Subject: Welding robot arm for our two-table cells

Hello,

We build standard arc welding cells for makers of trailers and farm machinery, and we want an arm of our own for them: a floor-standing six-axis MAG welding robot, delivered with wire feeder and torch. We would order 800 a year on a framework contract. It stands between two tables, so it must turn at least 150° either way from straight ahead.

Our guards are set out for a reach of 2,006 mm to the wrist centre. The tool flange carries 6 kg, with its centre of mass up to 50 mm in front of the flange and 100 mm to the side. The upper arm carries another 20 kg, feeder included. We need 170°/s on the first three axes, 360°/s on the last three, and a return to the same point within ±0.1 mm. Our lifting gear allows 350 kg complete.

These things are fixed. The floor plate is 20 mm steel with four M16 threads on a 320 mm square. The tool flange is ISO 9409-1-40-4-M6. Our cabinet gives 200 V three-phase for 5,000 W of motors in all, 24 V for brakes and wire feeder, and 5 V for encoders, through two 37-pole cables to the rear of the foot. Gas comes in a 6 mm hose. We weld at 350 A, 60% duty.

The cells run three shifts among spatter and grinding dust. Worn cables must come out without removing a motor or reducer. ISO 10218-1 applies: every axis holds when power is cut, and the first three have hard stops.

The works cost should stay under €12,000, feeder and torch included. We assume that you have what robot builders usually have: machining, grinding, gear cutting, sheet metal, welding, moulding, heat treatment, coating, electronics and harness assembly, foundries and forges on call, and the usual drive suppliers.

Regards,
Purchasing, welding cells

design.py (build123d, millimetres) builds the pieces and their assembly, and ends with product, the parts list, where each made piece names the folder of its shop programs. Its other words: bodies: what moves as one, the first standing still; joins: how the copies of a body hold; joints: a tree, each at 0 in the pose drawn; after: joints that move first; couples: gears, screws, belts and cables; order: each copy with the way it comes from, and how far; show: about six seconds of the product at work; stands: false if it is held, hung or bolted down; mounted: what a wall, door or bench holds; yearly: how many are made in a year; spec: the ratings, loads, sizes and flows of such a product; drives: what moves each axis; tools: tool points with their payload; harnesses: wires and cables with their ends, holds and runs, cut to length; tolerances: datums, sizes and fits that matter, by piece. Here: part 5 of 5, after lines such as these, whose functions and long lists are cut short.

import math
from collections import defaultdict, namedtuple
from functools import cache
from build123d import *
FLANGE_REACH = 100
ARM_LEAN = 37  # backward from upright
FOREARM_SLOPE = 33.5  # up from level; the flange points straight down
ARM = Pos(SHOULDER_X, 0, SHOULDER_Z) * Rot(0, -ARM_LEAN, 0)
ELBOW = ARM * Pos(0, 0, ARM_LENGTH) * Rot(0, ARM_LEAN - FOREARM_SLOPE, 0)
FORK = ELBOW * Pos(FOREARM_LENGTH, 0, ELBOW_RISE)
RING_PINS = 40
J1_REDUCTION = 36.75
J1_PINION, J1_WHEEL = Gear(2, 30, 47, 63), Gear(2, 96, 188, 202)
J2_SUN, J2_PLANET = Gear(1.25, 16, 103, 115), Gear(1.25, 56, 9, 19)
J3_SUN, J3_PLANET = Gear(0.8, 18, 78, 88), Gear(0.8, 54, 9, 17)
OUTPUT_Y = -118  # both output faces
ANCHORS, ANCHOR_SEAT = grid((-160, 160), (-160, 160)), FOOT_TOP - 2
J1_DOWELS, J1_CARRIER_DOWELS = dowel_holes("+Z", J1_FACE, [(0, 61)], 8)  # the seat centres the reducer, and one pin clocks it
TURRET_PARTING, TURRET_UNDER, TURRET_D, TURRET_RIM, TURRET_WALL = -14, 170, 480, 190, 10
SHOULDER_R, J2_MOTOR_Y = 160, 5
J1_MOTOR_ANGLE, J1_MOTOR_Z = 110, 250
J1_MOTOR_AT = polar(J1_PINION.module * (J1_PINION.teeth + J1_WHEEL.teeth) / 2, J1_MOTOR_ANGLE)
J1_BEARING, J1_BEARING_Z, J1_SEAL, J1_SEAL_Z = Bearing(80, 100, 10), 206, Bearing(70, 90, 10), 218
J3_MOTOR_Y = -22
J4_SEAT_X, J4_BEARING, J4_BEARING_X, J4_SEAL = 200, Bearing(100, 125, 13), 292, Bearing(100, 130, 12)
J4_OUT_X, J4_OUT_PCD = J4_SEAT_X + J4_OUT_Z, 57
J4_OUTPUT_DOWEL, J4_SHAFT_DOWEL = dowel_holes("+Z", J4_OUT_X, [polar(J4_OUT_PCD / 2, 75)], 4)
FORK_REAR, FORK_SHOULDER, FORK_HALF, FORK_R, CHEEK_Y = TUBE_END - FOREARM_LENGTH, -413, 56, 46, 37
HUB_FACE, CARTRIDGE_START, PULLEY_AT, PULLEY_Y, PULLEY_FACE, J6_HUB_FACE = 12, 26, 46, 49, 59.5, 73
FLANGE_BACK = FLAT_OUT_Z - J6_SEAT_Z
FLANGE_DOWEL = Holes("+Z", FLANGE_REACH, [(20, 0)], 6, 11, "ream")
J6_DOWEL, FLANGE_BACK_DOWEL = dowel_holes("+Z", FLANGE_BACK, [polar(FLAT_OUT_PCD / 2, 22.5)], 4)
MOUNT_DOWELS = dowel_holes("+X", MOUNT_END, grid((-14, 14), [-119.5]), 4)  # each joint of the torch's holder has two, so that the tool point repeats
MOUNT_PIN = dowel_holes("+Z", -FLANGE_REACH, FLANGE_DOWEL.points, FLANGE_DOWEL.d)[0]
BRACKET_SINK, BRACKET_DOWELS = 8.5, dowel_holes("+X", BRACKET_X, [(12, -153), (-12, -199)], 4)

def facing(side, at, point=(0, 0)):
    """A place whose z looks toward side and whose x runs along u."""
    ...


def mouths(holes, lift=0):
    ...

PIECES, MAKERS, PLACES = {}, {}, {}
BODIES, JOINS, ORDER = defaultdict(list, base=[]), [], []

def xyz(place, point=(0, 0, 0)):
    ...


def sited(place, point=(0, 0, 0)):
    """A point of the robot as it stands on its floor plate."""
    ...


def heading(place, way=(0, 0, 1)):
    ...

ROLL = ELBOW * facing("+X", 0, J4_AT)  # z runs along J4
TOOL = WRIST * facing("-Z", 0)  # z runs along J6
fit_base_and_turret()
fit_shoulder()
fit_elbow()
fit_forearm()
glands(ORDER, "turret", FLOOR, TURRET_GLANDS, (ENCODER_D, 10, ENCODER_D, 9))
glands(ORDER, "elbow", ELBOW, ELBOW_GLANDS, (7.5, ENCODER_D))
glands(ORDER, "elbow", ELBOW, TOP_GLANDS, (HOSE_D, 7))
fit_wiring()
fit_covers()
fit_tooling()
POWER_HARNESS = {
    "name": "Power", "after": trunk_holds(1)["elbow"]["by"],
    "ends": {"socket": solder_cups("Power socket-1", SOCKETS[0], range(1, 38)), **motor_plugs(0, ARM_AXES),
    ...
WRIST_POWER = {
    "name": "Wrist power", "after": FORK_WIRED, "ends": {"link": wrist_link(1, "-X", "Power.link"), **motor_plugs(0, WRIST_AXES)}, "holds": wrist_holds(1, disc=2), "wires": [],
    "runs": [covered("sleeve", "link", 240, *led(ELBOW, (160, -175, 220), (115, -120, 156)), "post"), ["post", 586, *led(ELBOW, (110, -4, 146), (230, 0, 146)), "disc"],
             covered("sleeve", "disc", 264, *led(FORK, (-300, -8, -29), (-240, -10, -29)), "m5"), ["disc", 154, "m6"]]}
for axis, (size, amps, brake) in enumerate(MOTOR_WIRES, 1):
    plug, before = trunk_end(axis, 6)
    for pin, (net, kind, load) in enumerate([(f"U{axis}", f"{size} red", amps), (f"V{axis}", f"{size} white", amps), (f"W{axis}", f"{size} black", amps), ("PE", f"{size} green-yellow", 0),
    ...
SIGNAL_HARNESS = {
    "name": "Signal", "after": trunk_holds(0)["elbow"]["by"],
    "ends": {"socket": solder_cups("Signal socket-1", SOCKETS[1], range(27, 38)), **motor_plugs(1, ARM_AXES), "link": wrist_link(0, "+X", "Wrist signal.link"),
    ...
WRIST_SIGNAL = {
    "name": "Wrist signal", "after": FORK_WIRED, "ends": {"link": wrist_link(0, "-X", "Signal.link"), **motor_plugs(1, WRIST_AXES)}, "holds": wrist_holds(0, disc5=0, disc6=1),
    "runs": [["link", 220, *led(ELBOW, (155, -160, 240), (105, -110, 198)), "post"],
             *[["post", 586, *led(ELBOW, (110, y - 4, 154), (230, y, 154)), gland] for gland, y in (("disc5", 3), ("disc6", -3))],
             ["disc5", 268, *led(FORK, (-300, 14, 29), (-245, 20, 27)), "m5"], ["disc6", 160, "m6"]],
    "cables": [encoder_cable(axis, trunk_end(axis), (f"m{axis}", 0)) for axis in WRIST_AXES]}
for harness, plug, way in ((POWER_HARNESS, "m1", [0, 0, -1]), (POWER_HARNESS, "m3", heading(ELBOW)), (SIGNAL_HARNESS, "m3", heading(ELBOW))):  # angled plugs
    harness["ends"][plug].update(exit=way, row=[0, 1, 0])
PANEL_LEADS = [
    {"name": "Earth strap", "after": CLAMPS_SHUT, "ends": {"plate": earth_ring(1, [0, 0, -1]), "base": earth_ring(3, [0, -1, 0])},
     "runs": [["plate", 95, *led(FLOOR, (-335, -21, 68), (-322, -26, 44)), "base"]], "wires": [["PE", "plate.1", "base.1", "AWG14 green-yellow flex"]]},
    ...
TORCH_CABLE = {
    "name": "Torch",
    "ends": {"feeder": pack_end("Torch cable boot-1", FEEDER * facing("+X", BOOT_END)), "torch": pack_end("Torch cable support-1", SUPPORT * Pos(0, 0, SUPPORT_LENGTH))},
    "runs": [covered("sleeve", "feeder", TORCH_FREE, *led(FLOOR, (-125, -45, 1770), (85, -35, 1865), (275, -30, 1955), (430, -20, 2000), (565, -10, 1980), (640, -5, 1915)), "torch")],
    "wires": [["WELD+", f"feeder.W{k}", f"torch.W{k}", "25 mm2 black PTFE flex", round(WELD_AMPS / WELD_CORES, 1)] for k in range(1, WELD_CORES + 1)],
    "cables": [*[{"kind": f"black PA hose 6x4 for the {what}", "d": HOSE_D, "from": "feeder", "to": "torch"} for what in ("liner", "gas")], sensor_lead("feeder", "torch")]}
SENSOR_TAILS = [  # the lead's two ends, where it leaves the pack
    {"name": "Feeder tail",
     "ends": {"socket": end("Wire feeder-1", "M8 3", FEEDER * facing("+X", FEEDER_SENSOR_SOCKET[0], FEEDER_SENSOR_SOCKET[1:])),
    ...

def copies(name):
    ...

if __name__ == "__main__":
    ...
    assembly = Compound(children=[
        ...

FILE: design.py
        *copies("Screw M4x16"),  # Screw M4x16
        *copies("J4 bearing outer ring"),  # J4 bearing outer ring
        *copies("J4 bearing inner ring"),  # J4 bearing inner ring
        *copies("J4 seal"),  # J4 seal
        *copies("J4 shaft"),  # J4 shaft
        *copies("Diamond pin 4x10"),  # Diamond pin 4x10
        *copies("J4 liner"),  # J4 liner
        *copies("Screw M3x10"),  # Screw M3x10
        *copies("J4 motor"),  # J4 motor
        *copies("J4 motor shaft"),  # J4 motor shaft
        *copies("J4 motor plate"),  # J4 motor plate
        *copies("Screw M4x12"),  # Screw M4x12
        *copies("J4 motor pulley"),  # J4 motor pulley
        *copies("Set screw M3x4"),  # Set screw M3x4
        *copies("J4 belt"),  # J4 belt
        *copies("Washer screw M5x14"),  # Washer screw M5x14
        *copies("J3 pressure ring"),  # J3 pressure ring
        *copies("Screw M8x35"),  # Screw M8x35
        *copies("Dowel 6x16"),  # Dowel 6x16
        *copies("Forearm tube"),  # Forearm tube
        *copies("Dowel 5x12"),  # Dowel 5x12
        *copies("Fork"),  # Fork
        *copies("Scoop plug"),  # Scoop plug
        *copies("Wrist body"),  # Wrist body
        *copies("Bevel cartridge"),  # Bevel cartridge
        *copies("Wrist seal"),  # Wrist seal
        *copies("Bearing 608 outer ring"),  # Bearing 608 outer ring
        *copies("Bearing 608 inner ring"),  # Bearing 608 inner ring
        *copies("Bevel shaft"),  # Bevel shaft
        *copies("Bevel spacer"),  # Bevel spacer
        *copies("Gear shim"),  # Gear shim
        *copies("Key 2x2x8"),  # Key 2x2x8
        *copies("Mitre gear right"),  # Mitre gear right
        *copies("End washer"),  # End washer
        *copies("Screw M3x8"),  # Screw M3x8
        *copies("Cartridge O ring"),  # Cartridge O ring
        *copies("J6 wave generator"),  # J6 wave generator
        *copies("Wrist case O ring"),  # Wrist case O ring
        *copies("J6 reducer case"),  # J6 reducer case
        *copies("J6 reducer output"),  # J6 reducer output
        *copies("J5 wave generator"),  # J5 wave generator
        *copies("J5 reducer case"),  # J5 reducer case
        *copies("J5 reducer output"),  # J5 reducer output
        *copies("Tool flange"),  # Tool flange
        *copies("Wrist grease plug"),  # Wrist grease plug
        *copies("J5 input housing"),  # J5 input housing
        *copies("Pulley shaft"),  # Pulley shaft
        *copies("Wrist pulley"),  # Wrist pulley
        *copies("J5 input O ring"),  # J5 input O ring
        *copies("Screw M4x20"),  # Screw M4x20
        *copies("J5 bearing outer ring"),  # J5 bearing outer ring
        *copies("J5 bearing inner ring"),  # J5 bearing inner ring
        *copies("Mitre gear left"),  # Mitre gear left
        *copies("Wrist motor"),  # Wrist motor
        *copies("Wrist motor shaft"),  # Wrist motor shaft
        *copies("Wrist motor plate"),  # Wrist motor plate
        *copies("Wrist motor pulley"),  # Wrist motor pulley
        *copies("J5 belt"),  # J5 belt
        *copies("Washer screw M4x10"),  # Washer screw M4x10
        *copies("Screw M4x8"),  # Screw M4x8
        *copies("J6 belt"),  # J6 belt
        *copies("Centring disc"),  # Centring disc
        *copies("Cable gland 4.2"),  # Cable gland 4.2
        *copies("Cable gland 6.5"),  # Cable gland 6.5
        *copies("Screw M5x20"),  # Screw M5x20
        *copies("Cable gland 10"),  # Cable gland 10
        *copies("Cable gland 9"),  # Cable gland 9
        *copies("Cable gland 7.5"),  # Cable gland 7.5
        *copies("Cable gland 6"),  # Cable gland 6
        *copies("Cable gland 7"),  # Cable gland 7
        *copies("Socket plate"),  # Socket plate
        *copies("Gas inlet"),  # Gas inlet
        *copies("Gas inlet nut"),  # Gas inlet nut
        *copies("Power socket"),  # Power socket
        *copies("Signal socket"),  # Signal socket
        *copies("Earth screw"),  # Earth screw
        *copies("Board post"),  # Board post
        *copies("Encoder board"),  # Encoder board
        *copies("Screw M3x6"),  # Screw M3x6
        *copies("Harness bracket"),  # Harness bracket
        *copies("Screw M5x10"),  # Screw M5x10
        *copies("Clamp half 14"),  # Clamp half 14
        *copies("Clamp half 18"),  # Clamp half 18
        *copies("Nut M6"),  # Nut M6
        *copies("Screw M5x12"),  # Screw M5x12
        *copies("Tie post"),  # Tie post
        *copies("Clamp half 23"),  # Clamp half 23
        *copies("Screw M6x75"),  # Screw M6x75
        *copies("Base lid"),  # Base lid
        *copies("Battery"),  # Battery
        *copies("Turret cover"),  # Turret cover
        *copies("Screw M6x12"),  # Screw M6x12
        *copies("Turret side cover"),  # Turret side cover
        *copies("Screw M5x8"),  # Screw M5x8
        *copies("Arm cover"),  # Arm cover
        *copies("Elbow side cover"),  # Elbow side cover
        *copies("Elbow rear cover"),  # Elbow rear cover
        *copies("Fork cover"),  # Fork cover
        *copies("Screw M4x10"),  # Screw M4x10
        *copies("Eye bolt"),  # Eye bolt
        *copies("Shoulder eye bolt"),  # Shoulder eye bolt
        *copies("Shock sensor"),  # Shock sensor
        *copies("Shock sensor boot"),  # Shock sensor boot
        *copies("Torch nut"),  # Torch nut
        *copies("Torch neck"),  # Torch neck
        *copies("Tip holder"),  # Tip holder
        *copies("Nozzle"),  # Nozzle
        *copies("Neck collar"),  # Neck collar
        *copies("Torch cable support"),  # Torch cable support
        *copies("Insulator"),  # Insulator
        *copies("Threaded insert M8"),  # Threaded insert M8
        *copies("Screw cap"),  # Screw cap
        *copies("Torch mount"),  # Torch mount
        *copies("Angle bracket"),  # Angle bracket
        *copies("Screw M8x20"),  # Screw M8x20
        *copies("Diamond pin 6x16"),  # Diamond pin 6x16
        *copies("Feeder bracket"),  # Feeder bracket
        *copies("Wire feeder"),  # Wire feeder
        *copies("Screw M6x16"),  # Screw M6x16
        *copies("Conduit bracket"),  # Conduit bracket
        *copies("Saddle"),  # Saddle
        *copies("Feeder window"),  # Feeder window
        *copies("Feeder knob"),  # Feeder knob
        *copies("Torch cable plug"),  # Torch cable plug
        *copies("Torch cable boot"),  # Torch cable boot
        *copies("Anchor washer"),  # Anchor washer
        *copies("Anchor screw"),  # Anchor screw
    ])


# ================================================================ joints and drives
def hinge(name, on, moves, place, *span):
    return {"name": name, "type": "hinge", "on": on, "moves": moves, "at": sited(place), "axis": heading(place), **({"range": list(span)} if span else {})}


def spinner(name, on, place):
    return hinge(name, on, name, place)


def couple(follows, drive, between, **more):
    return {"follows": follows, "drive": drive, "between": between, **more}


def placed(zone, *patterns):
    """Pin holes, whose axes are held within a zone of this diameter."""
    return {"features": [{"at": xyz(p), "d": holes.d, "position": zone} for holes in patterns for p in mouths(holes, -2)]}


def drive(joint, motor_name, copy, rated, peak, speed, **more):
    return {"joint": joint, "by": [f"{motor_name}-{copy}", f"{motor_name} shaft-{copy}"], "rated": rated, "peak": peak, "speed": speed, "brake": True, **more}


def weld(poses, side, approach):
    """The move to a seam on the right (-1) or left (1) table, and the run along it."""
    moves = [{"move": dict(zip(AXES, (side * j1, j2, j3, -side * j4, j5, side * j6))), "seconds": 0.7, "steady": True} for j1, j2, j3, j4, j5, j6 in poses]
    return [{"move": moves[0]["move"], "seconds": approach}, *moves[1:]]


AXES = ["J1", "J2", "J3", "J4", "J5", "J6"]
SEAM = [(90, 22, -32, 10, 79, -4), (83, 24, -32, 29, 82, 20), (76, 31, -28, 49, 80, 45)]
ELBOW_ANGLE, WRIST_ANGLE = FOREARM_SLOPE - ARM_LEAN, -FOREARM_SLOPE
SUN_TURNS = {axis: 1 + RING_PINS * planet.teeth / sun.teeth for axis, sun, planet in (("J2", J2_SUN, J2_PLANET), ("J3", J3_SUN, J3_PLANET))}

product = {
    "name": "Six-axis arc welding robot, 6 kg, 2006 mm reach",
    "yearly": 800,
    "pieces": PIECES,
    "bodies": dict(BODIES),
    "joins": JOINS,
    "joints": [
        hinge("J1", "base", "turret", Pos(0, 0, TURRET_UNDER), -170, 170),
        hinge("J2", "turret", "lower arm", ARM * facing("+Y", OUTPUT_Y), ARM_LEAN - 100, ARM_LEAN + 155),
        hinge("J3", "lower arm", "elbow", ELBOW * facing("-Y", OUTPUT_Y), -80 - ELBOW_ANGLE, 160 - ELBOW_ANGLE),
        hinge("J4", "elbow", "forearm", ROLL * Pos(0, 0, J4_OUT_X), -180, 180),
        # The bare wrist runs J5 and J6 through their ranges from any pose; it is the torch that must first turn aside (J5) or clear the fork (J6)
        hinge("J5", "forearm", "wrist", FORK * facing("-Y", 0), -50 - WRIST_ANGLE, 230 - WRIST_ANGLE) | {"after": {"J6": 90}},
        hinge("J6", "wrist", "flange", TOOL * Pos(0, 0, FLANGE_BACK), -360, 360) | {"after": {"J5": 90 - WRIST_ANGLE}},
        spinner("J1 input", "turret", Pos(0, 0, J1_BEARING_Z)),
        spinner("J1 rotor", "turret", Pos(*J1_MOTOR_AT, J1_MOTOR_Z)),
        *[spinner(f"{axis} crank {k}", "lower arm", place) for axis in ("J2", "J3") for k, place in enumerate(PLACES[f"{axis} reducer crank"], 1)],
        spinner("J2 rotor", "turret", ARM * facing("+Y", J2_MOTOR_Y)),
        spinner("J3 rotor", "elbow", ELBOW * facing("+Y", J3_MOTOR_Y)),
        spinner("J4 input", "elbow", ROLL * Pos(0, 0, J4_SEAT_X)),
        spinner("J4 rotor", "elbow", PLACES["J4 motor"][0]),
        spinner("J5 input", "forearm", FORK * facing("-Y", -CHEEK_Y)),
        spinner("J5 rotor", "forearm", PLACES["Wrist motor"][0]),
        spinner("J6 input", "wrist", TOOL * Pos(0, 0, PULLEY_Y)),
        spinner("J6 cross shaft", "wrist", FORK * facing("+Y", CHEEK_Y)),
        spinner("J6 rotor", "forearm", PLACES["Wrist motor"][1])],
    "couples": [
        couple("J1 input", "J1", ["J1 centre gear-1", "J1 reducer carrier-1"], ratio=-J1_REDUCTION, unit=True),
        couple("J1 rotor", "J1 input", ["J1 pinion-1", "J1 centre gear-1"], ratio=-J1_WHEEL.teeth / J1_PINION.teeth),
        *[couple(f"{axis} crank {k}", axis, [f"{axis} reducer crank-{k}", f"{axis} reducer {output}-1"], ratio=-RING_PINS, unit=True)
          for axis, output in (("J2", "carrier"), ("J3", "case")) for k in (1, 2, 3)],
        *[couple(f"{axis} rotor", f"{axis} crank 1", [f"{axis} input gear-1", f"{axis} reducer crank-1"], ratio=-SUN_TURNS[axis] / RING_PINS, planet=True) for axis in ("J2", "J3")],
        couple("J4 input", "J4", ["J4 wave generator-1", "J4 reducer output-1"], ratio=-50, unit=True),
        couple("J4 rotor", "J4 input", ["J4 motor pulley-1", "J4 pulley-1"], belt="J4 belt-1"),
        couple("J5 input", "J5", ["J5 wave generator-1", "J5 reducer case-1"], ratio=81, unit=True),
        couple("J5 rotor", "J5 input", ["Wrist motor pulley-1", "Wrist pulley-1"], belt="J5 belt-1"),
        couple("J6 input", "J6", ["J6 wave generator-1", "J6 reducer output-1"], ratio=-50, unit=True),
        couple("J6 cross shaft", "J6 input", ["Mitre gear left-1", "Mitre gear right-1"], ratio=-1),
        couple("J6 rotor", "J6 cross shaft", ["Wrist motor pulley-2", "Wrist pulley-2"], belt="J6 belt-1")],  # it also turns once with each turn of J5
    # Rated torque is the motor's through the gearing, at 80% (cycloidal) or 65% (belt and strain wave), or the reducer's rating if that is less.
    "drives": [drive("J1", "J1 motor", 1, 670, 2000, 195), drive("J2", "J2 motor", 1, 1070, 2750, 172), drive("J3", "J3 motor", 1, 410, 1020, 200),
               drive("J4", "J4 motor", 1, 29, 85, 420), drive("J5", "Wrist motor", 1, 15, 29, 420), drive("J6", "Wrist motor", 2, 10, 23, 620, **{"with": "J5"})],
    "tools": [{"on": "Tool flange-1", "at": sited(TOOL, (0, 0, FLANGE_REACH)), "payload_kg": 6}],
    "tolerances": {"Base": placed(0.06, J1_DOWELS), "J4 shaft": placed(0.03, J4_SHAFT_DOWEL), "Tool flange": placed(0.025, FLANGE_DOWEL, FLANGE_BACK_DOWEL),
                   "Torch mount": placed(0.025, MOUNT_PIN, MOUNT_DOWELS[0]), "Angle bracket": placed(0.025, MOUNT_DOWELS[1], BRACKET_DOWELS[0])},
    "order": ORDER,
    "harnesses": [SIGNAL_HARNESS, POWER_HARNESS, WRIST_POWER, WRIST_SIGNAL, *PANEL_LEADS, TORCH_CABLE, *SENSOR_TAILS],
    "show": [*weld(SEAM, -1, 1), *weld(SEAM[::-1], 1, 1.6), {"move": dict.fromkeys(AXES, 0), "seconds": 1}],
    "stands": False,
    "mounted": ["Base-1", *[f"Anchor screw-{k + 1}" for k in range(len(ANCHORS))]],
    "spec": {"grams": 282000,
             "volts": 200, "watts": 5000, "mates": [["Tool flange-1", "PCD 40"]],
             "loads": [{"on": copy, "newtons": newtons, "way": [0, 0, -1]} for copy, newtons in (("Tool flange-1", 59), ("Feeder bracket-1", 196))]},  # 6 kg at the wrist, 20 on the upper arm
}
